**Kick-off: under-ride delivery robot and its cart**

Hospitals and warehouses want staff to stop pushing loaded carts along corridors. We will build an indoor robot that backs under a wheeled cart, lifts it clear of the floor and carries it away. The cart is ours to design too. Plan for 1,000 sets a year.

**Load and travel**
- Lift and carry 300 kg, cart included, with the cart's wheels at least 25 mm off the floor.
- Run at 0.8 m/s loaded on the level and climb ramps of 1 in 12.
- Cross door sills of 5 mm in either direction, loaded.
- Keep its grip on floors up to 8 mm out of flat under the machine.

**Size and mass**
- With its cart, pass a 900 mm door, turn on the spot within a 1.2 m circle and ride in a 630 kg lift.
- Robot no taller than 1,450 mm, so that staff see over it, with a touch screen they can use standing.
- Robot at most 130 kg, cart at most 45 kg.

**Cart**
- Three levels for cartons of 350 x 400 x 300 mm. The upper two take 20 kg each.

**Power**
- Six hours' mixed duty on a 48 V battery, charged at a dock or by plug. One person swaps the battery within 30 s, without tools.

**People and surroundings**
- Indoors, 5 to 40 °C, mopped floors, people all around. Work to ISO 3691-4. Nobody may be trapped by the lifting motion.
- One person must be able to push a stalled robot aside.

We are a mid-sized builder of mobile machines. We have our own assembly and electronics benches, and the usual suppliers for machining, castings, sheet metal, welding, plastics, rubber, extrusions, printed parts, coatings and circuit boards.

# The design

**What the loads ask**

I take the robot at 115 kg, so 415 kg rolls when it is loaded. I size the ramp at 5 degrees, a little over 1 in 12. The slope asks 415 x 9.81 x 0.087 = 355 N and rolling about 80 N more. On two wheels of 160 mm that is 17.4 N m each.

The screen and cameras need height, and the cart needs a clear deck. So one mast stands at the nose, outside the cart, and the robot enters tail first.

**Keeping grip under a changing load**

The drive wheels sit mid-length so that the robot turns on the spot. Castors carry the ends. Six wheels on a rigid frame lose: a dip under one drive wheel leaves it hanging. Sprung drive wheels lose too. At a friction of 0.33 the ramp needs about 1,320 N on the treads, while the empty robot weighs only 1,130 N. Springs that strong would lift it off its castors.

I therefore join each drive wheel to a front castor by a rocker. Its pivot lies 105 mm ahead of the wheel and 165 mm behind the castor's swivel, so grip grows with payload. I estimate 149 kg on the drive wheels when loaded.

A single rear castor would carry about 144 kg against a rating of 150, and would stand in the battery's way. Two castors on a rocking beam share that load, and the battery slides out beneath the beam. The frame now stands on three pivots. The rockers swing 3.7 degrees each way and the beam 3.1, which puts one rear castor 16 mm above the other. Even there the castors clear the battery tray and the cover by about 3 mm. Rubber buffers end both motions.

A sill twists the beam and pries one cheek up and the other down, so a welded bridge closes them into a yoke.

**A gearmotor in 140 mm**

Each wheel motor has 140 mm from its mounting face to the centre line. An ordinary servo with brake and gearbox is much longer. I build one around a frameless stator and rotor of 70 x 18, a 20:1 planetary reducer and a spring-applied brake. From reducer face to encoder lid it is 131 mm long.

It gives 1.25 x 20 x 0.92 = 23 N m up to 1 m/s, against the 17.4 needed, and 40 N m at peak. Two 6205 bearings in a separate hub carry the wheel, so its load stays off the gears. The brakes hold 1.5 x 20 = 30 N m a wheel, or 750 N together, twice the 355 N that the ramp asks. On a power loss they stop the full load at 0.18 g. Brakes of 2 N m would give about 0.25 g, close to where the rear castors come free.

**Lifting 300 kg in a low body**

The deck's top lies at 294 mm and the cart's rubber-faced bearers at 311. A stroke of 50 mm spends 17 on meeting the cart and leaves 33 of lift.

A scissor with 390 mm arms, folded to 60 mm, would need 3,070 / tan 8.8° = 20 kN to start, and would fill the middle of the body. Four screws on 280 x 390 leave the middle free for electronics. Each ram is a steel tube in a dry bush, so it is also the guide.

With deck and rams the load is 3.07 kN. On Tr16 x 4 screws at 35 percent efficiency this takes 3,070 x 0.004 / (2π x 0.35) = 5.6 N m in all. Four motors would have to be kept in step. One toothed belt does that by itself, pulling 5.6 / 0.0191 = 293 N against a working 540. A third gearmotor of the same kind drives it: 7 N m at its 30-tooth pulley, with 23 available. The driver limits its torque to protect the belt. Threads at 35 percent lock themselves, and the brake holds as well.

The load runs from the deck through rams, nuts, screws, thrust bearings and their blocks into the 10 mm main plate. The 8 mm top plate, on six posts, guides the rams and holds the mast.

**Making a thousand a year**

The robot's structural plates are S235, laser-cut and drilled. Frame, rockers and beam are welded and then reamed in line. Laser cutting suits this volume and asks for flat outlines; lugs and cheeks get tabs that locate them for welding.

Round parts are turned: C45 for axles, screws and rams, bronze for nuts, aluminium for housings. The lower cover and rim are large, so they are vacuum-formed in ABS with 2 degrees of draft and then routed. The head shell, bezel, neck, camera pod and wheel arches are small enough to justify moulds. The mast is a 6063 extrusion with screw ports and light grooves.

The cart is square tube with folded shelves. Its feet are 6 mm S355. With 300 kg on two castors and the wheel trailing inward, the load acts 39.5 mm from the leg's face: 1,470 x 39.5 / 300 = 194 MPa, against 355.

I buy bearings, reducers, brakes, belt, castors, battery, drivers, computers, scanners and safety parts.

**People, power and leads**

Two laser scanners look out through a slot all round. Switch strips behind the cover and a bumper at the tail stop the drives. Another strip under the deck's edge stops the lift, which may then only rise, and a bellows closes the gap. Stop buttons sit behind the head, on one side and on a rear corner.

A 48 V, 15 Ah pack gives 720 Wh, or 120 W averaged over six hours. It slides out behind a hinged door with a quarter-turn latch.

Nothing is wired to the moving deck. Each rocker's leads end in one plug beside its pivot, and all leads from mast, head and top plate meet in one plug, which goes in through a window in the hatch.

**Building and servicing it**

Gearmotors, hubs, rockers and screw columns are built on the bench. The frame takes posts, wheel arches, rear beam, screws and lift motor. The belt is laid on slack, then the idlers slide in and the motor plate tensions it from below. Rockers, battery bay, electronics and cover follow, then the top plate complete with its mast. The rams are turned to one height before their guides are tightened and the deck goes on.

For a new tread, one pin and one plug free a rocker. The belt and the one-piece cover need the top assembly off, which I accept for a clean skin.

**Check against the brief**

- 300 kg: met for motor torque and belt pull; the frame's strength over sills is to be tested. Lift-off of 25 mm: met, 33.
- 0.8 m/s loaded: met, 1.0 available. Ramp: torque met; it asks a friction of about 0.33, so wet floors are to be tested.
- 5 mm sills: nose first I estimate 840 N against 1,000 at peak. That asks a friction of 840 / (149 x 9.81) = 0.57, more than a mopped floor may give, so larger castors at both ends have to be worked out, and wet and dry sills tested. Tail first, loaded: missed, about 3 mm. It needs rear castors of 125 mm (70 x 5 / 3 = 117), to be tested, and a new frame round them. Turning to go nose first is no way out: in a 630 kg lift, 1.1 m wide, the 1.08 m circle leaves 10 mm a side.
- 8 mm out of flat: met on the drawn sizes only. The worst case is one side's drive wheel and front castor high together with the other side's rear castor: the frame leans 8 / 290 = 1.6 degrees one way and the beam 8 / 298 = 1.5 the other. That asks 3.1 degrees of the beam, which its buffers of 22 mm just allow, with nothing left for tolerances. Buffers of 21 mm would give 3.4 but leave the castors only about 2 mm of clearance, which has to be worked out; with 25 mm the beam would have 2.2 degrees, and the frame would lean on a buffer.
- 900 mm door: met, 761 with the cart's castors and pedals turned outward. Turning circle: met, 1.08 m. Lift: met, 415 kg, and 0.76 x 0.81 m in a car of 1.1 x 1.4.
- Height: met, 1,282; the screen's centre is at about 1,190. Robot mass: met by estimate, 115 kg of 130. Cart: met by estimate, 38.5 kg of 45. The changes asked for here must fit into what is left.
- Cartons: met, with 358 and 328 mm clear under the shelves. Shelf load: four screws carry 196 N, on the lower shelf the front pair more than the rear; strength and sag to be tested.
- Six hours and the 30 s swap: to be tested. Dock and plug charging: provided.
- ISO 3691-4, trapping, splash from mopped floors and temperature: to be tested. The standard is already missed, as the scanners that stop the drives aren't safety-rated and must be replaced. Trapping is missed too, as nothing guards toes under the cart's wheels or fingers over the deck: the lift may run only while safety-rated scanners see nobody beside the cart. Those are taller than the slot, so their room has to be worked out. The model that follows has none of the changes that these lists ask for, and all of them hold up its release.
- Pushing it aside: with power on, a release button behind the head opens the wheel brakes; the push needed is to be tested. Missed with a dead battery, as the brakes stay shut. They need a hand release with a sprung lever outside; its room has to be worked out.

Other weak spots, accepted where I name no change:
- Normal stops are made at 0.15 g, and when backing the treads hold only about 0.16. The controller therefore backs at 0.15 m/s at most and stops at 0.1 g, in 0.15² / (2 x 0.98) = 11 mm. It never backs down a ramp, which would ask 0.09 g more. Nose first down a ramp, a stop at 0.15 g would ask 0.24, close to where the rear castors come free. There the controller stops at 0.09 g, which asks 0.18 and takes 0.8² / (2 x 0.88) = 0.36 m; the scanners' fields are set for that.
- The rams and posts leave scanner blind patches of about 50 mm within 1 m. A leg of 70 mm may show by only 20, so the safety-rated scanners must be chosen and placed to catch that.
- The three brakes draw 1.85 A on opening, through a contact rated at 2 A. Cold coils draw about 6 percent more, 1.96 A, with next to nothing to spare for tolerances, so the lift's brake must open apart from the wheels', which leaves 2 x 0.62 = 1.24 A.
- The cart's castors are rated at 100 kg each. Four of them carry 300 kg, but on an uneven floor two may have to take 150 each. They must be rated at 150 and still swing clear of the robot as it backs in, and the legs must be fitted to their height.

design.py (build123d, millimetres) builds the pieces and their assembly, and ends with product, the parts list, where each made piece names the folder of its shop programs. Its other words: bodies: what moves as one, the first standing still; joins: how the copies of a body hold; joints: a tree, each at 0 in the pose drawn; stops: copies that meet at the end of a range; couples: gears, screws, belts and cables; rolls: how it runs on the floor; cables: drawn only; order: each copy with the way it comes from, and how far; show: about six seconds of the product at work; along: threaded on before the wire is fixed; slings: cloth or cord fast to two bodies; carries: the load of its use; yearly: how many are made in a year; spec: the ratings, loads, sizes and flows of such a product; drives: what moves each axis; tools: tool points with their payload. Part 1 of 5:

FILE: design.py
"""Under-ride lifting delivery robot with its cart. z is up, the nose points to -y, the origin lies on the floor between the drive wheels."""

import math
from collections import namedtuple

from build123d import *


# Threads and fits
PITCH = {2.5: 0.45, 3: 0.5, 4: 0.7, 5: 0.8, 6: 1, 8: 1.25, 10: 1.5}
CORE = {2.5: 2.05, 3: 2.5, 4: 3.3, 5: 4.2, 6: 5, 8: 6.8, 10: 8.5}
CLEAR = {2.5: 2.9, 3: 3.4, 4: 4.5, 5: 5.5, 6: 6.6, 8: 9, 10: 11}
SUNK = 2.24  # ISO 10642 head, in diameters
CLINCH = {3: (4.2, 6.3, 1.5), 4: (5.4, 7.9, 2), 5: (6.4, 8.7, 2)}  # self-clinching nuts: hole, body and height
SEAT = 0.01  # the grip on a bearing's ring: m5 on a shaft, N7 in a bore
PRESS = 0.06
RUN = 0.04
CUT_PLAY = 0.5  # between laser-cut edges and what goes into them
LEAD_IN = 0.5

# Skin: half width, half length and corner radius of each outline
BODY_Y = -5
BOW = 1500  # radius of the nose and of the tail
SKIN = 3
SKIN_DRAFT = 2
COVER_PLAN = (228, 337, 94)
COVER_BOTTOM, COVER_CREASE, COVER_TOP = 73, 192, 222
COVER_SHOULDER = 15
COVER_OPENING, POST_NOTCH = (189, 286, 60), 26
NOTCH_WIDTH, NOTCH_TOP = 232, 188  # for the rear panel
LINER_PLAN = (206, 306, 72)
HATCH_Y, HATCH_OPENING, HATCH_LAP = 15, (252, 260), 8  # under the deck, over the electronics
RIM_PLAN = (215, 327, 88)
RIM_BOTTOM, RIM_TOP = 256, 287
RIM_GAP, RIM_PLAY = 2, 5  # outside the deck's edge, and round the top plate at the rim's lower edge: the draft takes 0.8 of that, the forming's scatter 1.6
RIM_FOAM = (6, 400)  # a strip along each side of the top plate centres the rim
RIM_SCREWS = [(-115, -307), (115, -307)]
RIM_TAIL_SCREWS, RIM_THREAD = (-70, 70), 13  # headless and run in flush: the rim's tail slides on them
NOSE_EYE, NOSE_EYE_PITCH, NOSE_EYE_Z = 14, 27, 175
STOP_HOLE, STOP_Z = 22.5, 170  # both buttons stand clear of the cover, to be struck by palm or shoe
SIDE_STOP_Y, REAR_STOP_TURN = -190, 46  # on the far side, and on the far rear corner, where neither a dock nor a wall behind meets it
EDGE_STRIP, EDGE_STRIP_INSET = 8, 7  # switch strips round the main plate, which the cover is pushed onto

# Deck
DECK_PLAN = (207, 319, 82)
DECK_Z, DECK_T, DECK_FRONT, DECK_CORNER = 288, 6, -285, 20
RAMS = [(-140, -195), (140, -195), (140, 195), (-140, 195)]
RAM_SCREW_CIRCLE, GREASE_HOLE = 44, 13
DECK_SLOTS, DECK_SLOT = [(-177, 66), (177, 66)], (20, 9)
STROKE = 50
DECK_STRIP, DECK_STRIP_WAY, STRIP_WAY_D = (10, 8), (-200, -45), 5  # the deck's edge comes down over a switch strip, and over nothing hard
BELLOWS_INSET, BELLOWS_FOLD, BELLOWS_LEAVES, BELLOWS_CLOTH = DECK_STRIP[0] + 1, 15, 8, 0.6  # it opens to 75

# Frame
MAIN_Z, MAIN_T = 140, 10
MAIN_TOP = MAIN_Z + MAIN_T
MAIN_INSET, MAIN_REAR = EDGE_STRIP_INSET + EDGE_STRIP, 318
WHEEL_BAY_X, WHEEL_BAY_LENGTH = 136, 144
ARCH_X, ARCH_FLANGE, ARCH_HOLES, ARCH_WALL = 172, (80, 172, 6), (56, 158), 1.5
ARCH_RADIUS, ARCH_Z, ARCH_INSIDE, ARCH_DRAFT = 82, 88, (151, 207), 3  # the tread clears it even with the rocker on its heel
TOP_Z, TOP_T = 271, 8
TOP_FACE = TOP_Z + TOP_T
TOP_WINDOW = (276, 284, 16)
# Each scanner stands between two rams, with the corner posts in their lee: within 1 m no patch that both miss is as wide as a leg of 70
POSTS, POST_D = [(s * x, y) for x, y in ((120, -262), (186, -225), (186, 225)) for s in (-1, 1)], 20
PILLARS, PILLAR_D = [(0, -302), *((s * x, y) for x, y in ((198, -160), (198, 160), (130, 286)) for s in (-1, 1))], 12
DRIVER_PITCH, WAY_Y, BATTERY_WAY, WAY_D = 40, -125, (0, 70), 30
MOTOR_WAYS = [(x, WAY_Y) for x in (-DRIVER_PITCH, DRIVER_PITCH, 0)]
DRIVE_SOCKET_D, DRIVE_SOCKET_RISE, DRIVE_SOCKET_DROP, DRIVE_PLUG = 25, 7, 22, (48, 22)  # each rocker's leads end in an angled plug: its drop and its reach
COUPLING = (23, 8)  # M23 x 1

# Wheels and rockers
WHEEL_D, WHEEL_WIDTH, TREAD = 160, 50, 8
AXLE_Z = WHEEL_D / 2
ROCKER_X, ROCKER_T = 145, 10
# Each rocker joins a drive wheel to a front castor and a beam joins the rear castors, so the frame stands on three pivots, and a twist in the floor unloads no wheel.
PIVOT_Y, PIVOT_Z, PIVOT_D, PIN_HEAD, END_PLAY = -105, 70, 20, 4, 0.8
ROCK = (-3.7, 3.7)  # wheel down and wheel up: a step of 10 takes 3.2, the foot or crest of a 5 degree ramp 3.7
BOSS_D, BOSS_LENGTH = 36, 40
BUSH_OD, BUSH_FLANGE = 23, 1.5  # 20 x 23 x 16.5 flanged bush
LUG_T, LUG_WIDTH, LUG_TAB = 10, 40, 26
LUG_GAP = BOSS_LENGTH + 2 * BUSH_FLANGE + END_PLAY
LUGS = [(s * ROCKER_X + k * (LUG_GAP + LUG_T) / 2, PIVOT_Y) for s in (-1, 1) for k in (-1, 1)]
CASTOR_D, CASTOR_WIDTH, CASTOR_TRAIL = 70, 50, 26
CASTOR_Z, CASTOR_PLATE, CASTOR_PLATE_T, CASTOR_HOLES = 100, 70, 4, 54
FRONT_CASTOR_Y, REAR_CASTOR = -270, (149, 261)  # the rear pair swivels clear of battery tray and cover at any tilt of its beam
CASTORS = [(s * x, y) for x, y in ((ROCKER_X, FRONT_CASTOR_Y), REAR_CASTOR) for s in (-1, 1)]
PAD, PAD_T, PAD_REACH, PAD_SLOT = 72, 8, 66, 28
NOSE_BUFFER_Y, TAIL_BUFFER_Y, BUFFER_D, BUFFER_HEIGHT = -280, 92, 25, 20
ROCKER_SEAT_Z, HEEL, HEEL_Z = 106.5, (112, 124), 122  # the heel meets the main plate once the buffer has given 3, with the gearmotor still 5 clear
BUFFERS = [(s * ROCKER_X, y) for s in (-1, 1) for y in (NOSE_BUFFER_Y, TAIL_BUFFER_Y)]

# Rear beam, which rocks through a slot in the main plate, over the battery
BEAM_Y, BEAM_Z, BEAM_T, BEAM_PLAY = 256, 170, 20, 2
BEAM_HUB, BEAM_ARM, BEAM_LEG, BEAM_KNEE, BEAM_FOOT = (50, 68), (147, 176), (104, 136), (122, 133), (128, 160)  # width and height; lower and upper edge; inner and outer edges, or for the knee its heights at them
BEAM_ROCK = 3.1  # one castor 16 above the other; past that the frame leans on a buffer
BEAM_BUFFERS, BEAM_BUFFER_HEIGHT = [(-175, 276), (175, 276)], 22
CHEEK_LENGTH, CHEEK_END, CHEEK_TABS = 220, 8, (-70, 70)
CHEEKS = [(0, BEAM_Y + s * (LUG_GAP + LUG_T) / 2) for s in (-1, 1)]
BRIDGE_Z, BRIDGE_WIDTH, BRIDGE_T = 208, 60, 8  # it closes the cheeks into a yoke over the beam

# Gearmotor, along its axis from the reducer's output face
MOTOR_D, PILOT_D, MOTOR_PILOT_D, SHIELD_PILOT_D = 92, 62, 50, 72
FACE_CIRCLE, TIE_CIRCLE, BRAKE_CIRCLE = 78, 79, 66
REDUCER_BACK, HOUSING_BACK, SHIELD_BACK, BRAKE_BACK, LID_BACK = -36, -84, -90, -122, -131
FRONT_BEARING, REAR_BEARING = -45, -84  # 6000: 10 x 26 x 8
WAVE_HEIGHT, WAVE_T = 1.4, 0.3  # the washer that preloads them is 3.2 high when free
STACK_FRONT, STACK, STATOR_D, ROTOR_BORE = -51, 18, 70, 40
MOTOR_LEAD_Z, MOTOR_LEAD_D, MOTOR_CABLE = -77, 10, 8
SHAFT_FRONT, SHAFT_BACK, SHAFT_FLAT, FLAT_LENGTH = -21, -123, 3, 12
SUN_BORE, SUN_PLAY = 8, 0.02  # the ground shaft end slips into the sun gear's H7 bore by hand, with anti-fretting paste, and drives it by the flat
BRAKE_KEY, BRAKE_KEY_Z, BRAKE_KEY_FLOOR = (3, 10), -97, 3.2  # DIN 6885
MAGNET_SEAT, MAGNET_DEPTH = 6.1, 3
ENCODER_Z, ENCODER_D, ENCODER_SCREWS = -126.6, 44, [(-18, 0), (18, 0)]
LID_NOTCH, LID_RECESS = (6, 4), 30
OUTPUT_D, OUTPUT_END = 14, 28
RATIO = 20

# Hub and wheel, along the same axis
HUB_BEARINGS = (2, 17)  # 6205: 25 x 52 x 15
HUB_CLIP_Z, SEAL_Z, HUB_END, HUB_FLANGE = 32, 39, 47, 8
WEB_Z, WEB_T, WHEEL_CIRCLE, WHEEL_PILOT = 57, 7, 50, 30
WHEEL_OUT = WEB_Z + WEB_T
WHEEL_IN = WHEEL_OUT - WHEEL_WIDTH
CORE_D = WHEEL_D - 2 * TREAD
TREAD_RIB, TREAD_RIB_PITCH, TREAD_PEG, TREAD_PEGS = (2, 4), 28, (6, 3), 12  # the ribs keep the tread on its core, the pegs carry the torque

# Lift, by height above the floor
LEAD, SCREW_D, JOURNAL_D = 4, 16, 12
SCREW_MINOR, NUT_MINOR, NUT_MAJOR, GROOVE_ROOT, FLANK = 11.5, 12, 16.5, 1.4, 15  # DIN 103 Tr16 x 4
BLOCK_D, BLOCK_CIRCLE, BLOCK_FLANGE = 40, 56, 6
BLOCK_BEARINGS, BLOCK_BORE = (122, 143), 28.02  # 6001: 12 x 28 x 8, tight on the screw and a slip fit in H7
THRUST_Z = 154  # 51101: 12 x 26 x 9
PULLEY_Z, PULLEY_LENGTH, BELT_WIDTH, BELT_PITCH = THRUST_Z + 9, 28, 15, 5
BELT_Z = PULLEY_Z + 18
SCREW_TEETH, MOTOR_TEETH = 24, 30
SCREW_KEY, SCREW_KEY_Z, SCREW_KEY_FLOOR = (4, 20), 177, 3.5  # DIN 6885
THREAD_START, SCREW_TOP, STOP_WASHER_D, STOP_WASHER_T = 200, 276, 20, 3
NUT_Z, NUT_FLANGE, NUT_TOP, NUT_D = 196, 6, 225, 24
RAM_D, RAM_BORE, COLLAR_D, COLLAR_T = 30, 22, 34, 3
RAM_HEAD_D, RAM_HEAD_T, RAM_FLOAT, RAM_NIP = 56, 8, 0.5, 0.2  # the head is a loose ring that clamps the collar to the deck wherever the ram stands, at any turn
GUIDE_D, GUIDE_CIRCLE, GUIDE_FLANGE, GUIDE_FOOT, GUIDE_BUSH_Z, GUIDE_BUSH = 58, 72, 8, 252.5, 259.5, 20  # bush 30 x 34 x 20
GUIDE_FLOAT = 0.6  # each guide hangs on two slack screws until its ram has centred it
GUARD_D, GUARD_WALL, GUARD_Z, GUARD_TOP = 34, 1.5, 193, 258  # a tube round screw and nut, where they cross the scanners' slot
LIFT_MOTOR_Y, LIFT_MOTOR_Z, LIFT_PLATE_T, TENSION = -235, 160, 6, 12
LIFT_SPACERS = [(x, y) for y in (-270, -228) for x in (-66, 66)]
IDLERS, IDLER_D = [(-47, -190), (47, -190)], 30  # they take up a stock belt of 1600
LIMIT_X, LIMIT_Y, LIMIT_HEIGHTS = -107.5, 200, (197.5, 245.5)  # the nut's lower edge passes them 2 and 1.5 before the hard stops
LIMIT_SCREWS = [(-82, 212), (-82, 222)]

# Battery and rear panel
CLEARANCE, SHEET = 23, 2
TRAY_WIDTH, TRAY_FLANGE_X, TRAY_FRONT, TRAY_TAB = 148, 88, 80, 80
TRAY_SCREWS = [(x, y) for y in (110, 205, 300) for x in (-85, 85)]
BATTERY, BATTERY_GRIP, BATTERY_GRIP_Z = (142, 231, 102), (100, 28, 56), 58
SOCKET_Z, SOCKET_SCREWS = 80, (-24, 24)
PANEL_WIDTH, PANEL_T, PANEL_TOP = NOTCH_WIDTH - 4, 3, NOTCH_TOP - 2
PANEL_SCREWS, EDGE_Z, EDGE_THREAD = (-95, 95), MAIN_Z + MAIN_T / 2, 12
BUMPER, BUMPER_Z, BUMPER_RAIL = (PANEL_WIDTH, 26, 40), 147, 3  # it gives 24; the robot backs at 0.15 m/s at most, and stops from that within 20
BUMPER_LEADS = [(-106, 154), (106, 154)]
DOOR_WIDTH, DOOR_TOP, DOOR_GAP, DOOR_SWING = 156, 132, 1, 177
DOOR_PADS = [(-60, 70), (60, 70)]  # they keep the pack on its socket
HINGE, HINGE_Z, KNUCKLE, KNUCKLES, HINGE_PIN, HINGE_HOLES = (40, 60, 1.2), 103, 5.2, 5, 2.8, (23, 44)
HINGE_X = (DOOR_WIDTH + DOOR_GAP) / 2
POWER_SWITCH, CHARGE_SOCKET, LATCH_AT = (53, 174), (-98, 88), (-87, 116)
CONTACT_X, CONTACT_RISE, BAND_Z = (-84, 84), 14, 174  # the dock's sprung fingers reach them over the bumper
CAMERA, CAMERA_BASELINE, CAMERA_SCREWS = (76, 20, 18), 40, (-32, 32)
CAMERA_PORT_X, USB_C, USB_C_GRIP = 16, (8.3, 2.5, 6.7), (12, 6.4, 22)  # USB type C
USB_C_ELBOW = (12, 16, 7)

# Electronics
RACK, RACK_Z, RACK_LIP = (260, 310), MAIN_TOP + 4, 14
RACK_TOP = RACK_Z + SHEET
RACK_SCREWS = [(s * x, y) for x, y in ((95, -142), (116, 20), (100, 146)) for s in (-1, 1)]
UNIT_HEIGHT = 44
DRIVERS, DRIVER, DRIVER_EARS = [(x, -35) for x, _ in MOTOR_WAYS], (30, 90, UNIT_HEIGHT), 102
COMPUTER_AT, COMPUTER, COMPUTER_EARS = (-70, 88), (96, 84, UNIT_HEIGHT), 96
RELAY_AT, RELAY, RELAY_EARS = (-109, -60), (34, 100, UNIT_HEIGHT), 112
HARNESS_AT, HARNESS, HARNESS_EARS = (-76, -35), (26, 60, 64), 72  # every lead of top plate, mast and head ends in one plug, which comes down through the hatch
HARNESS_WALL, HARNESS_HOOD = 3, 48
CONTACTOR_AT, CONTACTOR, CONTACTOR_EARS = (90, -75), (40, 40, 40), 52
FUSE_AT, FUSE, FUSE_EARS = (90, -10), (22, 40, 22), 52
BOARD, BOARD_HOLES, BOARD_T, BOARD_LIFT = (100, 52), (92, 44), 1.6, 6
POWER_BOARD_AT, MOTION_BOARD_AT = (72, 54), (72, 111)
POWER_HEADERS = {"supply": (-43, -8), "switch": (-43, 8), "relay": (-30, 20), "brakes": (-20, -21), "computer": (-3, -21), "logic": (10, -21), "head": (23, -21), "motion": (34, -21)}
MOTION_HEADERS = {"supply": (34, -21), "nose": (14, -21), "relay": (-3, -21), "battery": (-16, -21), "drives": (-30, -21), "computer": (-44, 0), "low": (-28, 21), "high": (-14, 21), "left": (22, 21), "right": (33, 21)}
POWER_PLUG, SIGNAL_PLUG, PLUG_NOSE, PLUG_BODY = (16, 9), (9, 6), 6, 10
SUPPLY_PLUG, SCANNER_PLUG = (7, 7), (5, 11)  # 24 V and 12 V: neither goes into a signal socket or the other's, nor a signal plug into theirs
SCANNERS, SCANNER, SCANNER_HEIGHT, SCANNER_SCREWS = [(0, y) for _, y in RAMS[::2]], 76, 46, 58

# Mast
MAST_WIDTH, MAST_BACK, MAST_EDGE, MAST_CROWN, MAST_TOP = 202, -294, -324, -330, 1072
MAST_WALL, MAST_RIB, PORTS, PORT_D, PORT_THREAD = 2.5, 4.5, (-83, -35, 35, 83), 13, 24
MAST_Y = (MAST_BACK + MAST_EDGE) / 2
MAST_HEIGHT = MAST_TOP - RIM_TOP
MAST_WAY, FOOT, FOOT_OPENING = (40, 16), (196, 28, 5), (197, 29, 5.5)
GROOVE_WIDTH, GROOVE_FLOOR, GROOVE_LIP = 21, 92, 2
DIFFUSER_PLAY = 2  # under the neck, as polycarbonate grows more than the mast when warm
LIGHTS, LIGHT_PITCH, STRIP = 23, 33.4, (770, 12)
STRIP_Z = 686

# Head: x across the screen, y up it, z out of it
HEAD_Y, HEAD_Z, HEAD_TILT = -364.5, 1187.5, 22
HEAD_SIZE, HEAD_DEPTH, HEAD_WALL, BEZEL_DEPTH = (286, 204, 24), 52, 3, 6
GLASS, GLASS_T, ACTIVE = (278, 196, 20), 2, (217, 136)
USB_Y, USB_Z, USB_SLOT = 44, -20, (13.5, 6)  # USB type A
DRAFT = 1
BEZEL_SCREWS, BEZEL_BOSS_Z = [(x, y) for y in (-86, 86) for x in (-125, 125)], -18
HEAD_SCREWS = [(x, y) for y in (-78, 8) for x in (-72, 72)]
NECK_SCREWS, NECK_TOP = [(-72, 30), (72, 30)], 42
TABLET_AT, TABLET, TABLET_HOLES, TABLET_Z = (0, -5), (110, 70), (100, 60), -40
HEAD_WAY, HEAD_WAY_SIZE = (0, -62), (50, 20)
SPEAKER_AT, HEAD_STOP, MAPPER_Z, MAPPER_HOLE = (-60, 70), (60, 72), -28, 12.2
RESET_SWITCH, RELEASE_SWITCH = (-118, -50), (118, -50)  # in the head's back, within reach with a cart aboard
ANTENNA, ANTENNA_X, ANTENNA_Y = (96, 21, 0.5), 66, 15  # two under the shell's top and one on its far side, away from all steel
BRACKET_WIDTH, BRACKET_T, BRACKET_TOP = 186, 5, 20

# Camera pod
POD_ROOT, POD_NOSE, POD_TOP = (126, 968), (117, 1006), 1071  # width and lowest height, at the mast and at the face
POD_FRONT, POD_TILT, POD_WALL = -398.5, 14, 2.5
POD_WINDOW_Z, WINDOW_FRAME, WINDOW, WINDOW_T = 1038, (94, 52, 5), (82, 40, 2), 2
SLIT_Y, SLIT = -364, (80, 11)
POD_SCREWS, POD_SCREW_Z = (-47, 47), 981
CAMERA_FOOT_SCREWS, CAMERA_FOOT_Z = (-10, 10), 984
POD_WAYS, POD_WAY_D = [(-CAMERA_PORT_X, 1022), (CAMERA_PORT_X, 1033)], 16  # through the mast's front wall, one behind each camera's plug
SLEEVE, SLEEVE_HOLE = (4.3, 7, 30), 7.5  # the camera bracket's screws clamp the mast's front wall through these

# Cart, about the middle of its table
CART_X, CART_Y = -10, 722
TABLE, TABLE_Z, TABLE_T, TUBE, TUBE_WALL, TUBE_BEND = 668, 365, 2, 25, 1.5, 0.5
LEG = (TABLE - TUBE) / 2
RAIL_Z = TABLE_Z - TABLE_T - TUBE / 2
CROSS_RAIL_Y, BEARER_X, BEARER, GRIP = 140, 140, 400, (20, 390, 2)
GUSSET, GUSSET_T = 42, 4
TROLLEY_WHEEL, TROLLEY_HEIGHT, TROLLEY_TRAIL, TROLLEY_INSET, TROLLEY_STUD = 60, 76, 20, 32, 20
FOOT_T, LEG_WALL = 6, 2  # the feet bear 300 kg on two castors
UPRIGHT, UPRIGHT_RADIUS, UPRIGHT_SKIN, HOOP_T = (290, 827, 30), 25, 1, 3
UPRIGHT_Y, SHELF_WIDTH, SHELF_T = 23, 600, 1.5
SHELF_FRONT, SHELF_CHEEK = -252, 50
LOWER_SHELF, UPPER_SHELF = (748, 215, 14), (1078, 299, 40)  # height, rear edge and lip
SHELF_SCREWS, SHELF_SCREW_Z = (-110, 110), 38
SHELF_RIBS, SHELF_RIB = (-170, 110), SHELF_WIDTH - 8  # under the lower shelf, whose lips are too low to carry it
LOWER_CARTON, UPPER_CARTON, CARTON_FRONT = (337, 322, 332), (338, 380, 312), -232
CARD, BAG_AT, TAPE_AT = 4, (-45, 30), (205, -70)
STRAP = (60, 378, -42)  # width, reach and turn
DOCKING = 665  # how far the robot backs under the cart

UP = (Align.CENTER, Align.CENTER, Align.MIN)
DOWN = (Align.CENTER, Align.CENTER, Align.MAX)


def sin(degrees):
    return math.sin(math.radians(degrees))


def cos(degrees):
    return math.cos(math.radians(degrees))


def tan(degrees):
    return math.tan(math.radians(degrees))


def circle(d, count, start=0, about=(0, 0)):
    """Places on a bolt circle."""
    return [(about[0] + d / 2 * cos(start + 360 * k / count), about[1] + d / 2 * sin(start + 360 * k / count)) for k in range(count)]


def grid(across, along, about=(0, 0)):
    """The four corners of a hole pattern."""
    return [(about[0] + i * across / 2, about[1] + j * along / 2) for j in (-1, 1) for i in (-1, 1)]


def ears(at, pitch):
    """The two screws of a unit on the electronics tray."""
    return [(at[0], at[1] + s * pitch / 2) for s in (-1, 1)]


def level(z, places):
    return [(x, y, z) for x, y in places]


def outline(half_width, half_length, radius, inset=0, z=0):
    """The body's outline: straight sides, bowed ends and round corners."""
    with BuildSketch(Plane.XY.offset(z)) as edge:
        with Locations((0, BODY_Y)):
            Rectangle(2 * (half_width - inset), 3 * half_length)
        for end in (-1, 1):
            with Locations((0, BODY_Y + end * (half_length - BOW))):
                Circle(BOW - inset, mode=Mode.INTERSECT)
        fillet(edge.vertices(), radius - inset)
    return edge.sketch


def corners(steps):
    """A turned outline (diameter, z, and a chamfer if it has one) as points (radius, z)."""
    points, plain = [], [Vector(step[0] / 2, step[1]) for step in steps]
    for k, step in enumerate(steps):
        ways = [(plain[(k + turn) % len(steps)] - plain[k]).normalized() * step[2] for turn in (-1, 1)] if len(step) > 2 else [Vector()]
        points += [((plain[k] + way).X, (plain[k] + way).Y) for way in ways]
    return points


def turned(steps):
    """The half section of a turned piece."""
    with BuildSketch(Plane.XZ) as half:
        with BuildLine():
            Polyline(corners(steps), close=True)
        make_face()
    return half.sketch


def folded(plane, points, thickness, radius):
    """The edge of a bent sheet: one face runs through the points, the metal lies to their left."""
    line = [Vector(*p) for p in points]
    ways = [(b - a).normalized() for a, b in zip(line, line[1:])]
    lefts = [Vector(-way.Y, way.X) for way in ways]
    other = [p + (a + b) * (thickness / (1 + a.dot(b))) for p, a, b in zip(line, lefts[:1] + lefts, lefts + lefts[-1:])]
    with BuildSketch(plane) as edge:
        with BuildLine():
            Polyline(line + other[::-1], close=True)
        make_face()
        for k in range(1, len(line) - 1):
            inner, outer = (other[k], line[k]) if ways[k - 1].cross(ways[k]).Z > 0 else (line[k], other[k])
            for corner, size in ((inner, radius), (outer, radius + thickness)):
                fillet(edge.vertices().sort_by_distance(corner)[0], size)
    return edge.sketch


def tapped(size, depth):
    """A blind tapped hole, with its core hole three pitches deeper."""
    Cylinder(size / 2, depth, align=DOWN, mode=Mode.SUBTRACT)
    Cylinder(CORE[size] / 2, depth + 3 * PITCH[size], align=DOWN, mode=Mode.SUBTRACT)


def countersunk(size):
    CounterSinkHole(CLEAR[size] / 2, SUNK * size / 2, counter_sink_angle=90)


# Skin

def cover_body(inset):
    """The lower cover as a solid, or the room inside it."""
    with BuildPart() as body:
        extrude(outline(*COVER_PLAN, inset, COVER_BOTTOM), amount=COVER_TOP - COVER_BOTTOM - inset, taper=SKIN_DRAFT)
        top = body.faces().sort_by(Axis.Z)[-1]
        chamfer(top.edges(), COVER_SHOULDER - 0.35 * inset, COVER_TOP - COVER_CREASE - 0.75 * inset, reference=top)
        fillet([edge for edge in body.edges() if edge.bounding_box().min.Z > COVER_CREASE - 5 and edge.bounding_box().size.Z < 0.01], 8 - inset)
    return body.part


def cover_side(z):
    """Half the cover's width at that height."""
    return COVER_PLAN[0] - (z - COVER_BOTTOM) * tan(SKIN_DRAFT)


def cover_nose(z):
    return BODY_Y - COVER_PLAN[1] + (z - COVER_BOTTOM) * tan(SKIN_DRAFT)


def tail(plan, x, inset=0):
    """Where the bowed tail of that outline lies."""
    return BODY_Y + plan[1] - BOW + math.sqrt((BOW - inset) ** 2 - x ** 2)


CORNER_X = COVER_PLAN[0] - COVER_PLAN[2]
REAR_STOP = Pos(CORNER_X, tail(COVER_PLAN, CORNER_X, COVER_PLAN[2]), STOP_Z) * Rot(0, 0, REAR_STOP_TURN) * Pos(cover_side(STOP_Z) - CORNER_X, 0, 0) * Rot(0, 90 - SKIN_DRAFT, 0)
SIDE_STOP = Pos(cover_side(STOP_Z), SIDE_STOP_Y, STOP_Z) * Rot(0, 90 - SKIN_DRAFT, 0)
NOSE = Pos(0, cover_nose(NOSE_EYE_Z), NOSE_EYE_Z) * Rot(90 - SKIN_DRAFT, 0, 0)


def cover_opening():
    with BuildSketch(Plane.XY.offset(COVER_TOP)) as opening:
        add(outline(*COVER_OPENING))
        with Locations(*POSTS):
            Circle(POST_NOTCH / 2)
        fillet([v for v in opening.vertices() if any(abs(math.dist((v.X, v.Y), post) - POST_NOTCH / 2) < 0.01 and abs(v.Y - post[1]) > 1 for post in POSTS)], 3)
    return opening.sketch


def make_lower_cover():
    with BuildPart() as cover:
        add(cover_body(0))
        add(cover_body(SKIN), mode=Mode.SUBTRACT)
        extrude(cover_opening(), amount=-2 * SKIN, mode=Mode.SUBTRACT)
        with BuildSketch(Plane.XY.offset(COVER_BOTTOM)):
            with Locations((0, MAIN_REAR + 10)):
                Rectangle(NOTCH_WIDTH, 40)
        extrude(amount=NOTCH_TOP - COVER_BOTTOM, mode=Mode.SUBTRACT)
        with Locations(*level(COVER_TOP, PILLARS)):
            Hole(CLEAR[4] / 2, 2 * SKIN)
        with Locations(*[NOSE * Pos(s * NOSE_EYE_PITCH / 2, 0, 0) for s in (-1, 1)]):
            Hole(NOSE_EYE / 2, 2 * SKIN)
        with Locations(SIDE_STOP, REAR_STOP):
            Hole(STOP_HOLE / 2, 2 * SKIN)
    return cover.part


def rim_body(inset):
    with BuildPart() as body:
        extrude(outline(*RIM_PLAN, inset, RIM_BOTTOM), amount=RIM_TOP - RIM_BOTTOM - inset, taper=SKIN_DRAFT)
        fillet(body.faces().sort_by(Axis.Z)[-1].edges(), 4.5 - inset)
    return body.part


def deck_outline(inset=0, z=0):
    """The deck's outline, cut straight behind the mast."""
    with BuildSketch(Plane.XY.offset(z)) as edge:
        add(outline(*DECK_PLAN, inset))
        with Locations((0, DECK_FRONT + inset)):
            Rectangle(4 * DECK_PLAN[0], 100, align=(Align.CENTER, Align.MAX), mode=Mode.SUBTRACT)
        fillet(edge.vertices().group_by(Axis.Y)[0], max(DECK_CORNER - inset, 2))
    return edge.sketch


def on_tail(z, inset):
    """The places of the rim's two rear screws, square to the bow, that far inside the rim's lower edge."""
    return [Pos(0, BODY_Y + RIM_PLAN[1] - BOW, z) * Rot(0, 0, -math.degrees(math.asin(x / BOW))) * Location((0, BOW - inset, 0), (-90, 0, 0)) for x in RIM_TAIL_SCREWS]


RIM_TAIL = on_tail(TOP_Z + TOP_T / 2, (TOP_Z + TOP_T / 2 - RIM_BOTTOM) * tan(SKIN_DRAFT))


def make_rim():
    with BuildPart() as rim:
        add(rim_body(0))
        add(rim_body(SKIN), mode=Mode.SUBTRACT)
        with BuildSketch(Plane.XY.offset(RIM_TOP)):
            add(deck_outline(-RIM_GAP))
            with Locations((0, MAST_Y)):
                RectangleRounded(*FOOT_OPENING)
        extrude(amount=-2 * SKIN, mode=Mode.SUBTRACT)
        with Locations(*level(RIM_TOP, RIM_SCREWS)):
            countersunk(3)
        with Locations(*RIM_TAIL):
            Hole(CLEAR[4] / 2, 2 * SKIN)
    return rim.part


HATCH_SCREWS = grid(*HATCH_OPENING, (0, HATCH_Y))


def make_slot_liner():
    with BuildPart() as liner:
        with BuildSketch():
            add(outline(*LINER_PLAN))
            for places, d in ((RAMS, GUARD_D + 2), (POSTS, POST_D + 2), (PILLARS, CLEAR[4]), (HATCH_SCREWS, CLINCH[4][0])):
                with Locations(*places):
                    Circle(d / 2, mode=Mode.SUBTRACT)
            with Locations((0, HATCH_Y)):
                RectangleRounded(*HATCH_OPENING, 25, mode=Mode.SUBTRACT)
            with Locations((LIMIT_X + 10, LIMIT_Y - 3)):
                RectangleRounded(84, 24, 4, mode=Mode.SUBTRACT)  # the limit switches hang through it
        extrude(amount=SHEET)
    return liner.part


def make_hatch():
    """With the deck off and the harness unplugged, it comes out through the top plate, and so do the boards and drivers under it."""
    with BuildPart() as hatch:
        with BuildSketch():
            RectangleRounded(*(size + 2 * HATCH_LAP for size in HATCH_OPENING), HATCH_LAP)
            with Locations(*grid(*HATCH_OPENING)):
                Circle(CLEAR[4] / 2, mode=Mode.SUBTRACT)
            with Locations((HARNESS_AT[0], HARNESS_AT[1] - HATCH_Y)):
                RectangleRounded(HARNESS[0] + 4, HARNESS[1] + 4, 2, mode=Mode.SUBTRACT)
        extrude(amount=SHEET)
    return hatch.part


DECK_SCREWS = [place for ram in RAMS for place in circle(RAM_SCREW_CIRCLE, 4, 45, ram)]


def make_deck():
    with BuildPart() as deck:
        with BuildSketch():
            add(deck_outline())
            with Locations(*RAMS):
                Circle(GREASE_HOLE / 2, mode=Mode.SUBTRACT)
            with Locations(*DECK_SLOTS):
                SlotOverall(*DECK_SLOT, mode=Mode.SUBTRACT)
        extrude(amount=DECK_T)
        with Locations(*level(DECK_T, DECK_SCREWS)):
            countersunk(5)
    return deck.part


def make_deck_strip():
    """A finger under the deck's edge lies on it, and stops the lift before it is squeezed."""
    with BuildPart() as strip:
        with BuildSketch():
            add(deck_outline())
            add(deck_outline(DECK_STRIP[0]), mode=Mode.SUBTRACT)
        extrude(amount=DECK_STRIP[1])
    return strip.part


def make_rim_foam():
    with BuildPart() as foam:
        Box(*RIM_FOAM, TOP_T, align=(Align.MIN, Align.CENTER, Align.MIN))
    return foam.part


def make_bellows():
    """It shuts the gap under the deck all round at every height, and lies folded inside the rim when the deck is down."""
    outer, inner, pitch = BELLOWS_INSET, BELLOWS_INSET + BELLOWS_FOLD, (DECK_Z - TOP_FACE - BELLOWS_CLOTH) / (BELLOWS_LEAVES - 1)
    leaves = [(outer, inner, k * pitch, BELLOWS_CLOTH) for k in range(BELLOWS_LEAVES)]
    folds = [(start, start + BELLOWS_CLOTH, k * pitch, pitch) for k in range(BELLOWS_LEAVES - 1) for start in [inner - BELLOWS_CLOTH if k % 2 else outer]]
    with BuildPart() as bellows:
        for start, end, z, high in leaves + folds:
            with BuildSketch(Plane.XY.offset(z)):
                add(deck_outline(start))
                add(deck_outline(end), mode=Mode.SUBTRACT)
            extrude(amount=high)
    return bellows.part


# Frame

BLOCK_SCREWS = [place for ram in RAMS for place in circle(BLOCK_CIRCLE, 4, 45, ram)]
GUIDE_SCREWS = [place for ram in RAMS for place in circle(GUIDE_CIRCLE, 4, 45, ram)]
SCANNER_HOLES = [place for at in SCANNERS for place in grid(SCANNER_SCREWS, SCANNER_SCREWS, at)]
ARCH_SCREWS = [place for s in (-1, 1) for place in grid(*ARCH_HOLES, (s * ARCH_X, 0))]


def make_main_plate():
    with BuildPart() as plate:
        with BuildSketch():
            add(outline(*COVER_PLAN, MAIN_INSET))
            with Locations((0, MAIN_REAR)):
                RectangleRounded(PANEL_WIDTH, 40, 2, align=(Align.CENTER, Align.MAX))  # a flat for the rear panel
            with Locations((-WHEEL_BAY_X - 60, 0), (WHEEL_BAY_X + 60, 0)):
                RectangleRounded(120, WHEEL_BAY_LENGTH, 10, mode=Mode.SUBTRACT)
            with Locations((0, LIFT_MOTOR_Y)):
                SlotCenterToCenter(TENSION, MOTOR_D + 4, rotation=90, mode=Mode.SUBTRACT)
            with Locations(*LIFT_SPACERS):
                SlotCenterToCenter(TENSION, 9, rotation=90, mode=Mode.SUBTRACT)  # the belt is tensioned from below
            with Locations(*LUGS):
                Rectangle(LUG_T + CUT_PLAY, LUG_TAB + CUT_PLAY, mode=Mode.SUBTRACT)
            with Locations(*[(x, y) for _, y in CHEEKS for x in CHEEK_TABS]):
                Rectangle(LUG_TAB + CUT_PLAY, LUG_T + CUT_PLAY, mode=Mode.SUBTRACT)
            with Locations((0, BEAM_Y)):
                RectangleRounded(2 * BEAM_LEG[1] + 18, BEAM_T + 2 * BEAM_PLAY, 4, mode=Mode.SUBTRACT)
                RectangleRounded(BEAM_HUB[0], LUG_GAP, 4, mode=Mode.SUBTRACT)  # the beam's boss comes up through here
            with Locations(*RAMS):
                Circle((BLOCK_D + CUT_PLAY) / 2, mode=Mode.SUBTRACT)
            with Locations(BATTERY_WAY):
                Circle(WAY_D / 2 + 2, mode=Mode.SUBTRACT)
            with Locations((0, WAY_Y)):
                SlotCenterToCenter(2 * DRIVER_PITCH, WAY_D + 4, mode=Mode.SUBTRACT)
        extrude(amount=MAIN_T)
        for places, d in ((PILLARS, CLEAR[4]), (ARCH_SCREWS, 4), (BLOCK_SCREWS + TRAY_SCREWS + RACK_SCREWS, 5), (BUFFERS + BEAM_BUFFERS, 6)):
            with Locations(*level(MAIN_T, places)):
                Hole(d / 2)
        with Locations(*[Location(at, (180, 0, 0)) for at in level(0, POSTS)]):
            countersunk(8)  # the heads centre the posts, here as in the top plate
        with Locations(*[Location((x, MAIN_REAR, MAIN_T / 2), (-90, 0, 0)) for x in PANEL_SCREWS]):
            tapped(5, EDGE_THREAD)
    return plate.part


def make_pivot_lug():
    height = MAIN_Z - PIVOT_Z
    with BuildPart() as lug:
        with BuildSketch():
            Circle(LUG_WIDTH / 2)
            Rectangle(LUG_WIDTH, height, align=(Align.CENTER, Align.MIN))
            with Locations((0, height)):
                Rectangle(LUG_TAB, MAIN_T - 1, align=(Align.CENTER, Align.MIN))
        extrude(amount=LUG_T / 2, both=True)
        Hole(PIVOT_D / 2)
    return lug.part


def make_beam_cheek():
    """About the beam's pivot. The pair also stiffens the main plate along its slot."""
    half, foot, seat, top = CHEEK_LENGTH / 2, MAIN_TOP - BEAM_Z, BRIDGE_WIDTH / 2 + 2, BRIDGE_Z - BEAM_Z
    with BuildPart() as cheek:
        with BuildSketch() as flat:
            Polygon((-half, foot), (half, foot), (half, foot + CHEEK_END), (seat, top), (-seat, top), (-half, foot + CHEEK_END), align=None)
            fillet([v for v in flat.vertices() if v.Y > foot + 1], 5)
            with Locations(*[(x, foot) for x in CHEEK_TABS]):
                Rectangle(LUG_TAB, MAIN_T - 1, align=(Align.CENTER, Align.MAX))
        extrude(amount=LUG_T / 2, both=True)
        Hole(PIVOT_D / 2)
    return cheek.part


def make_beam_bridge():
    """A sill twists the beam and pries one cheek up and the other down. This ties them; each end is welded above and below."""
    with BuildPart() as bridge:
        with BuildSketch():
            Rectangle(BRIDGE_WIDTH, LUG_GAP + LUG_T)
        extrude(amount=BRIDGE_T)
    return bridge.part


def make_rear_beam():
    """About its pivot, with a leg down to each castor's pad."""
    hub, rise, sole = BEAM_HUB[0] / 2, BEAM_HUB[1] / 2, CASTOR_Z + PAD_T
    half = [(hub, BEAM_Z - rise), (2 * hub, BEAM_ARM[0]), (BEAM_LEG[0], BEAM_ARM[0]), (BEAM_LEG[0], BEAM_KNEE[0]), (BEAM_FOOT[0], sole + 6), (BEAM_FOOT[0], sole),
            (BEAM_FOOT[1], sole), (BEAM_FOOT[1], sole + 6), (BEAM_LEG[1], BEAM_KNEE[1]), (BEAM_LEG[1], BEAM_ARM[1]), (hub, BEAM_Z + rise)]
    loaded = [(BEAM_LEG[0], BEAM_ARM[0] - BEAM_Z), (BEAM_LEG[1], BEAM_KNEE[1] - BEAM_Z)]  # the leg's inside corners
    with BuildPart() as beam:
        with BuildSketch() as flat:
            Polygon(*[(x, z - BEAM_Z) for x, z in half], *[(-x, z - BEAM_Z) for x, z in half[::-1]], align=None)
            fillet([v for v in flat.vertices() if v.Y > sole + 1 - BEAM_Z and (round(abs(v.X)), round(v.Y)) not in loaded], 5)
            fillet([v for v in flat.vertices() if (round(abs(v.X)), round(v.Y)) in loaded], BEAM_T / 2)
            Circle(BOSS_D / 2 + 0.15, mode=Mode.SUBTRACT)
        extrude(amount=BEAM_T / 2, both=True)
    return beam.part


def arch_hump(out):
    """The room for the right wheel's top, or that much more."""
    radius, (inner, outer) = ARCH_RADIUS + out, ARCH_INSIDE
    lean = radius * tan(ARCH_DRAFT)
    with BuildPart() as hump:
        with BuildSketch(Plane.XZ) as half:
            Polygon((inner - out - lean, ARCH_Z), (outer + out + lean, ARCH_Z), (outer + out, ARCH_Z + radius), (inner - out, ARCH_Z + radius), align=None)
            fillet(half.vertices().group_by(Axis.Y)[-1], 2 + out)
        revolve(half.sketch.rotate(axle := Axis((0, 0, ARCH_Z), (1, 0, 0)), -90), axle, 180)
        split(bisect_by=Plane.XY.offset(MAIN_TOP))
    return hump.part


def make_wheel_arch():
    """It shuts the wheel's bay, so that nothing the tread throws reaches belt or boards."""
    with BuildPart() as arch:
        with BuildSketch(Plane.XY.offset(MAIN_TOP)):
            with Locations((ARCH_X, 0)):
                RectangleRounded(*ARCH_FLANGE)
        extrude(amount=ARCH_WALL, taper=ARCH_DRAFT)
        add(arch_hump(ARCH_WALL))
        fillet(arch.edges(Select.NEW), 1)
        add(arch_hump(0), mode=Mode.SUBTRACT)
        with Locations(*level(MAIN_TOP + ARCH_WALL, ARCH_SCREWS[4:])):
            Hole(CLEAR[4] / 2, ARCH_WALL)
    return arch.part


def make_castor_pad():
    with BuildPart() as pad:
        with BuildSketch():
            RectangleRounded(PAD + 4, PAD + 4, 11)
        extrude(amount=PAD_T)
        with Locations(*grid(CASTOR_HOLES, CASTOR_HOLES)):
            Hole(4)
    return pad.part


def make_top_plate():
    with BuildPart() as plate:
        with BuildSketch():
            add(outline(*RIM_PLAN, SKIN + RIM_PLAY))
            with Locations((0, HATCH_Y)):
                RectangleRounded(*TOP_WINDOW, mode=Mode.SUBTRACT)
            with Locations(*RAMS):
                Circle(GUIDE_D / 2 + GUIDE_FLOAT, mode=Mode.SUBTRACT)
            with Locations((0, MAST_Y + 3)):
                SlotOverall(*MAST_WAY, mode=Mode.SUBTRACT)
        extrude(amount=TOP_T)
        for places, d in (([(x, MAST_Y) for x in PORTS], CLEAR[8]), (GUIDE_SCREWS, CLEAR[6]), ([DECK_STRIP_WAY], STRIP_WAY_D), (LIMIT_SCREWS, 4), (RIM_SCREWS, 3)):
            with Locations(*level(TOP_T, places)):
                Hole(d / 2)
        with Locations(*on_tail(TOP_T / 2, SKIN + RIM_PLAY)):
            tapped(4, RIM_THREAD)
        for places, size in ((POSTS, 8), (SCANNER_HOLES, 4)):
            with Locations(*level(TOP_T, places)):
                countersunk(size)
    return plate.part


def rod(d, length, bore=0):
    return [(bore, 0), (d, 0, LEAD_IN), (d, length, LEAD_IN), (bore, length)]


POST, POST_THREAD = rod(POST_D, TOP_Z - MAIN_TOP), 18
PILLAR, PILLAR_THREAD = rod(PILLAR_D, COVER_TOP - SKIN - MAIN_TOP), 12


def make_post():
    with BuildPart() as post:
        revolve(turned(POST), Axis.Z)
        with Locations(Pos(0, 0, TOP_Z - MAIN_TOP), Rot(180, 0, 0)):
            tapped(8, POST_THREAD)
    return post.part


def make_cover_pillar():
    with BuildPart() as pillar:
        revolve(turned(PILLAR), Axis.Z)
        with Locations(Pos(0, 0, COVER_TOP - SKIN - MAIN_TOP), Rot(180, 0, 0)):
            tapped(4, PILLAR_THREAD)
    return pillar.part


def edge_strip(x, y, width, length):
    """What lies in that field of a switch strip laid round the main plate's edge."""
    with BuildPart() as strip:
        with BuildSketch():
            add(outline(*COVER_PLAN, EDGE_STRIP_INSET))
            add(outline(*COVER_PLAN, MAIN_INSET), mode=Mode.SUBTRACT)
            with Locations((x, y)):
                Rectangle(width, length, align=Align.MIN, mode=Mode.INTERSECT)
        extrude(amount=MAIN_T / 2, both=True)
    return strip.part


STRIP_END = WHEEL_BAY_LENGTH / 2 + 4


def make_nose_strip():
    return edge_strip(-300, -STRIP_END - 300, 600, 300)


def make_tail_strip():
    return edge_strip(NOTCH_WIDTH / 2 + 2, STRIP_END, 300, 300)


def bumper_layer(start, end, hole):
    """The rail or the cushion of the bumper between the tail strips, seen from behind."""
    with BuildPart() as layer:
        with BuildSketch(Plane.XY.offset(start)):
            with Locations((0, BUMPER_Z)):
                RectangleRounded(*BUMPER[:2], 4)
        extrude(amount=end - start)
        if start:
            fillet(layer.faces().sort_by(Axis.Z)[-1].edges(), 3)
        with Locations(*[(x, EDGE_Z) for x in PANEL_SCREWS]):
            Hole(hole / 2)
    return layer.part


# Rocker

def make_rocker_plate():
    """About the drive axle, with x toward the tail."""
    nose, top, seat, heel = FRONT_CASTOR_Y + PAD_REACH - PAD_SLOT, CASTOR_Z + PAD_T - AXLE_Z, ROCKER_SEAT_Z - AXLE_Z, HEEL_Z - AXLE_Z
    pivot = (PIVOT_Y, PIVOT_Z - AXLE_Z)
    with BuildPart() as plate:
        with BuildSketch() as flat:
            Polygon((nose, 4), (PIVOT_Y - 22, pivot[1] - 32), (-28, -50), (30, -50), (HEEL[1], 6), (HEEL[1], heel), (HEEL[0], heel), (HEEL[0], seat), (62, seat), (30, 50), (-30, 50), (PIVOT_Y, top), (nose, top), align=None)
            fillet([v for v in flat.vertices() if nose + 1 < v.X < TAIL_BUFFER_Y], 30)
            fillet([v for v in flat.vertices() if v.X > TAIL_BUFFER_Y], 2)
            Circle(PILOT_D / 2, mode=Mode.SUBTRACT)
            with Locations(pivot):
                Circle(BOSS_D / 2 + 0.15, mode=Mode.SUBTRACT)
        extrude(amount=ROCKER_T / 2, both=True)
        with Locations(*circle(FACE_CIRCLE, 6)):
            Hole(CLEAR[6] / 2)
    return plate.part


BOSS = [(BUSH_OD, -BOSS_LENGTH / 2, LEAD_IN), (BOSS_D, -BOSS_LENGTH / 2, 1), (BOSS_D, BOSS_LENGTH / 2, 1), (BUSH_OD, BOSS_LENGTH / 2, LEAD_IN)]


def make_rocker_boss():
    with BuildPart() as boss:
        revolve(turned(BOSS), Axis.Z)
    return boss.part


def make_rocker_pad():
    with BuildPart() as pad:
        with BuildSketch():
            with Locations((0, (PAD_REACH - PAD / 2 - 2) / 2)):
                RectangleRounded(PAD, PAD / 2 + 2 + PAD_REACH, 9)
            with Locations((0, PAD_REACH)):
                Rectangle(ROCKER_T + CUT_PLAY, 2 * PAD_SLOT, mode=Mode.SUBTRACT)
        extrude(amount=PAD_T)
        with Locations(*grid(CASTOR_HOLES, CASTOR_HOLES)):
            Hole(4)
    return pad.part


PIN_GROOVE = PIN_HEAD + LUG_GAP + 2 * LUG_T + END_PLAY

PIN = [(0, 0), (28, 0, LEAD_IN), (28, PIN_HEAD), (PIVOT_D - RUN, PIN_HEAD), (PIVOT_D - RUN, PIN_GROOVE), (19, PIN_GROOVE), (19, PIN_GROOVE + 1.3),  # DIN 471 groove
       (PIVOT_D - RUN, PIN_GROOVE + 1.3), (PIVOT_D - RUN, PIN_GROOVE + 5, 1), (0, PIN_GROOVE + 5)]


def make_pivot_pin():
    with BuildPart() as pin:
        revolve(turned(PIN), Axis.Z)
    return pin.part


# Gearmotor

HOUSING = [(22, REDUCER_BACK + 2.5), (MOTOR_PILOT_D - RUN, REDUCER_BACK + 2.5, LEAD_IN), (MOTOR_PILOT_D - RUN, REDUCER_BACK), (MOTOR_D, REDUCER_BACK, LEAD_IN),
           (MOTOR_D, HOUSING_BACK, LEAD_IN), (SHIELD_PILOT_D, HOUSING_BACK, 0.3), (SHIELD_PILOT_D, HOUSING_BACK + 2.2), (STATOR_D + RUN, HOUSING_BACK + 2.2, LEAD_IN),
           (STATOR_D + RUN, STACK_FRONT), (67, STACK_FRONT), (67, FRONT_BEARING), (26 - SEAT, FRONT_BEARING, LEAD_IN), (26 - SEAT, FRONT_BEARING + 8), (22, FRONT_BEARING + 8)]
TIES = circle(TIE_CIRCLE, 4, 45)


def make_motor_housing():
    with BuildPart() as housing:
        revolve(turned(HOUSING), Axis.Z)
        with Locations(*TIES):
            Hole(CLEAR[4] / 2)
        with Locations(Location((0, -MOTOR_D / 2, MOTOR_LEAD_Z), (90, 0, 0))):
            Hole(MOTOR_LEAD_D / 2, 14)  # the motor's cable leaves here
    return housing.part


WAVE_Z, SLIDING_SEAT = REAR_BEARING - WAVE_HEIGHT, 26.02  # H7: the rear bearing slides as the motor warms
SHIELD = [(SLIDING_SEAT, REAR_BEARING + 8, LEAD_IN), (36, REAR_BEARING + 8, LEAD_IN), (36, HOUSING_BACK + 2), (SHIELD_PILOT_D - RUN, HOUSING_BACK + 2, 0.3), (SHIELD_PILOT_D - RUN, HOUSING_BACK),
          (MOTOR_D, HOUSING_BACK, LEAD_IN), (MOTOR_D, SHIELD_BACK, LEAD_IN), (21, SHIELD_BACK), (21, WAVE_Z), (SLIDING_SEAT, WAVE_Z)]
BRAKE_SCREWS = circle(BRAKE_CIRCLE, 3, 90)


def make_end_shield():
    """Its back is the brake's friction face."""
    with BuildPart() as shield:
        revolve(turned(SHIELD), Axis.Z)
        with Locations(*TIES):
            Hole(CLEAR[4] / 2, 200)
        with Locations(*BRAKE_SCREWS):
            Hole(2, 200)
    return shield.part


ROTOR_FRONT, ROTOR_BACK = STACK_FRONT + 2, STACK_FRONT - STACK - 2
SHAFT = [(0, SHAFT_FRONT), (SUN_BORE - SUN_PLAY, SHAFT_FRONT, LEAD_IN), (SUN_BORE - SUN_PLAY, SHAFT_FRONT - 14), (10 + SEAT, SHAFT_FRONT - 14, LEAD_IN), (10 + SEAT, FRONT_BEARING), (14, FRONT_BEARING),
         (14, ROTOR_FRONT + 1), (12 + PRESS / 2, ROTOR_FRONT + 1), (12 + PRESS / 2, REAR_BEARING + 8, 0.3), (10 + SEAT, REAR_BEARING + 8), (10 + SEAT, REAR_BEARING - 21),
         (9, REAR_BEARING - 23), (9, SHAFT_BACK, 0.3), (MAGNET_SEAT, SHAFT_BACK), (MAGNET_SEAT, SHAFT_BACK + MAGNET_DEPTH), (0, SHAFT_BACK + MAGNET_DEPTH)]


def make_rotor_shaft():
    with BuildPart() as shaft:
        revolve(turned(SHAFT), Axis.Z)
        with Locations((0, SHAFT_FLAT, SHAFT_FRONT)):
            Box(10, 2, FLAT_LENGTH, align=(Align.CENTER, Align.MIN, Align.MAX), mode=Mode.SUBTRACT)  # drives the sun gear
        with BuildSketch(Plane((0, BRAKE_KEY_FLOOR, BRAKE_KEY_Z), (0, 0, 1), (0, 1, 0))):
            SlotOverall(*BRAKE_KEY[::-1])
        extrude(amount=3, mode=Mode.SUBTRACT)
    return shaft.part


ROTOR_HUB = [(12, ROTOR_FRONT + 1, LEAD_IN), (43, ROTOR_FRONT + 1), (43, ROTOR_FRONT), (ROTOR_BORE - RUN, ROTOR_FRONT), (ROTOR_BORE - RUN, ROTOR_BACK, LEAD_IN), (12, ROTOR_BACK, LEAD_IN)]


def make_rotor_hub():
    with BuildPart() as hub:
        revolve(turned(ROTOR_HUB), Axis.Z)
    return hub.part


LID = [(ENCODER_D + 1, BRAKE_BACK, LEAD_IN), (76, BRAKE_BACK, LEAD_IN), (76, LID_BACK, 1), (0, LID_BACK), (0, ENCODER_Z - 1.4), (LID_RECESS, ENCODER_Z - 1.4), (LID_RECESS, ENCODER_Z), (ENCODER_D + 1, ENCODER_Z)]


def make_encoder_lid():
    with BuildPart() as lid:
        revolve(turned(LID), Axis.Z)
        with Locations((0, -30, BRAKE_BACK)):
            Box(LID_NOTCH[0], 20, LID_NOTCH[1], align=DOWN, mode=Mode.SUBTRACT)  # for the encoder's cable, which is sealed in with silicone
        with Locations(*BRAKE_SCREWS):
            Hole(CLEAR[4] / 2, 200)
        with Locations(*ENCODER_SCREWS):
            Hole(1.25, 200)
    return lid.part


BOOT_LIP, BOOT_NECK, BOOT_WALL, BOOT_HEIGHT = 86.5, (74.2, 80, 10), 2, 14.5  # the neck's bore is over 2% under the brake; its outside, and its start from the end shield's back
BOOT = [(BOOT_LIP, 0), (BOOT_LIP + 2 * BOOT_WALL, 0), (BOOT_LIP + 2 * BOOT_WALL, BOOT_NECK[2] + BOOT_WALL, 1), (BOOT_NECK[1], BOOT_NECK[2] + BOOT_WALL),
        (BOOT_NECK[1], BOOT_HEIGHT), (BOOT_NECK[0], BOOT_HEIGHT), (BOOT_NECK[0], BOOT_NECK[2], 1), (BOOT_LIP, BOOT_NECK[2])]


def make_brake_boot():
    """Stretched onto the brake's coil body and pushed up to the end shield, it keeps grit and water out of the working gap."""
    with BuildPart() as boot:
        revolve(turned(BOOT), Axis.Z)
    return boot.part


def make_encoder_board():
    with BuildPart() as board:
        Cylinder(ENCODER_D / 2, BOARD_T, align=UP)
        with Locations(*ENCODER_SCREWS):
            Hole(1.35)
    return board.part


# Hub and drive wheel

HUB = [(46, -2.8), (PILOT_D - RUN, -2.8, LEAD_IN), (PILOT_D - RUN, ROCKER_T), (MOTOR_D, ROCKER_T, LEAD_IN), (MOTOR_D, ROCKER_T + HUB_FLANGE, LEAD_IN), (64, ROCKER_T + HUB_FLANGE),
       (64, HUB_END, 1), (52, HUB_END, 1), (52, HUB_CLIP_Z + 2.15), (55, HUB_CLIP_Z + 2.15), (55, HUB_CLIP_Z), (52, HUB_CLIP_Z), (52, HUB_BEARINGS[0]), (46, HUB_BEARINGS[0])]


def make_hub():
    with BuildPart() as hub:
        revolve(turned(HUB), Axis.Z)
        with Locations(*circle(FACE_CIRCLE, 6, 30)):
            Hole(CLEAR[6] / 2)
    return hub.part


AXLE = [(OUTPUT_D, -1.5, LEAD_IN), (25 + SEAT, -1.5, LEAD_IN), (25 + SEAT, HUB_BEARINGS[0] - 1.3), (23.9, HUB_BEARINGS[0] - 1.3), (23.9, HUB_BEARINGS[0]), (25 + SEAT, HUB_BEARINGS[0]),
        (25 + SEAT, HUB_CLIP_Z), (31, HUB_CLIP_Z), (31, SEAL_Z - 3), (35, SEAL_Z - 3, 1), (35, HUB_END + 2), (66, HUB_END + 2, LEAD_IN), (66, WEB_Z, LEAD_IN), (WHEEL_PILOT - RUN, WEB_Z),
        (WHEEL_PILOT - RUN, WEB_Z + 5, LEAD_IN), (20, WEB_Z + 5), (20, HUB_CLIP_Z + 2), (OUTPUT_D, HUB_CLIP_Z + 2)]
AXLE_KEYWAY = (5, OUTPUT_D / 2 + 2.3)  # DIN 6885


def make_axle():
    with BuildPart() as axle:
        revolve(turned(AXLE), Axis.Z)
        Box(AXLE_KEYWAY[1], AXLE_KEYWAY[0], 200, align=(Align.MIN, Align.CENTER, Align.CENTER), mode=Mode.SUBTRACT)
        with Locations(*circle(WHEEL_CIRCLE, 6)):
            Hole(3)
    return axle.part


WHEEL_MIDDLE = (WHEEL_IN + WHEEL_OUT) / 2
RIM_LINE = [(CORE_D - 2 * deep * TREAD_RIB[0], WHEEL_MIDDLE + (s * TREAD_RIB_PITCH + side * TREAD_RIB[1]) / 2) for s in (-1, 1) for deep, side in ((0, -1), (1, -1), (1, 1), (0, 1))]
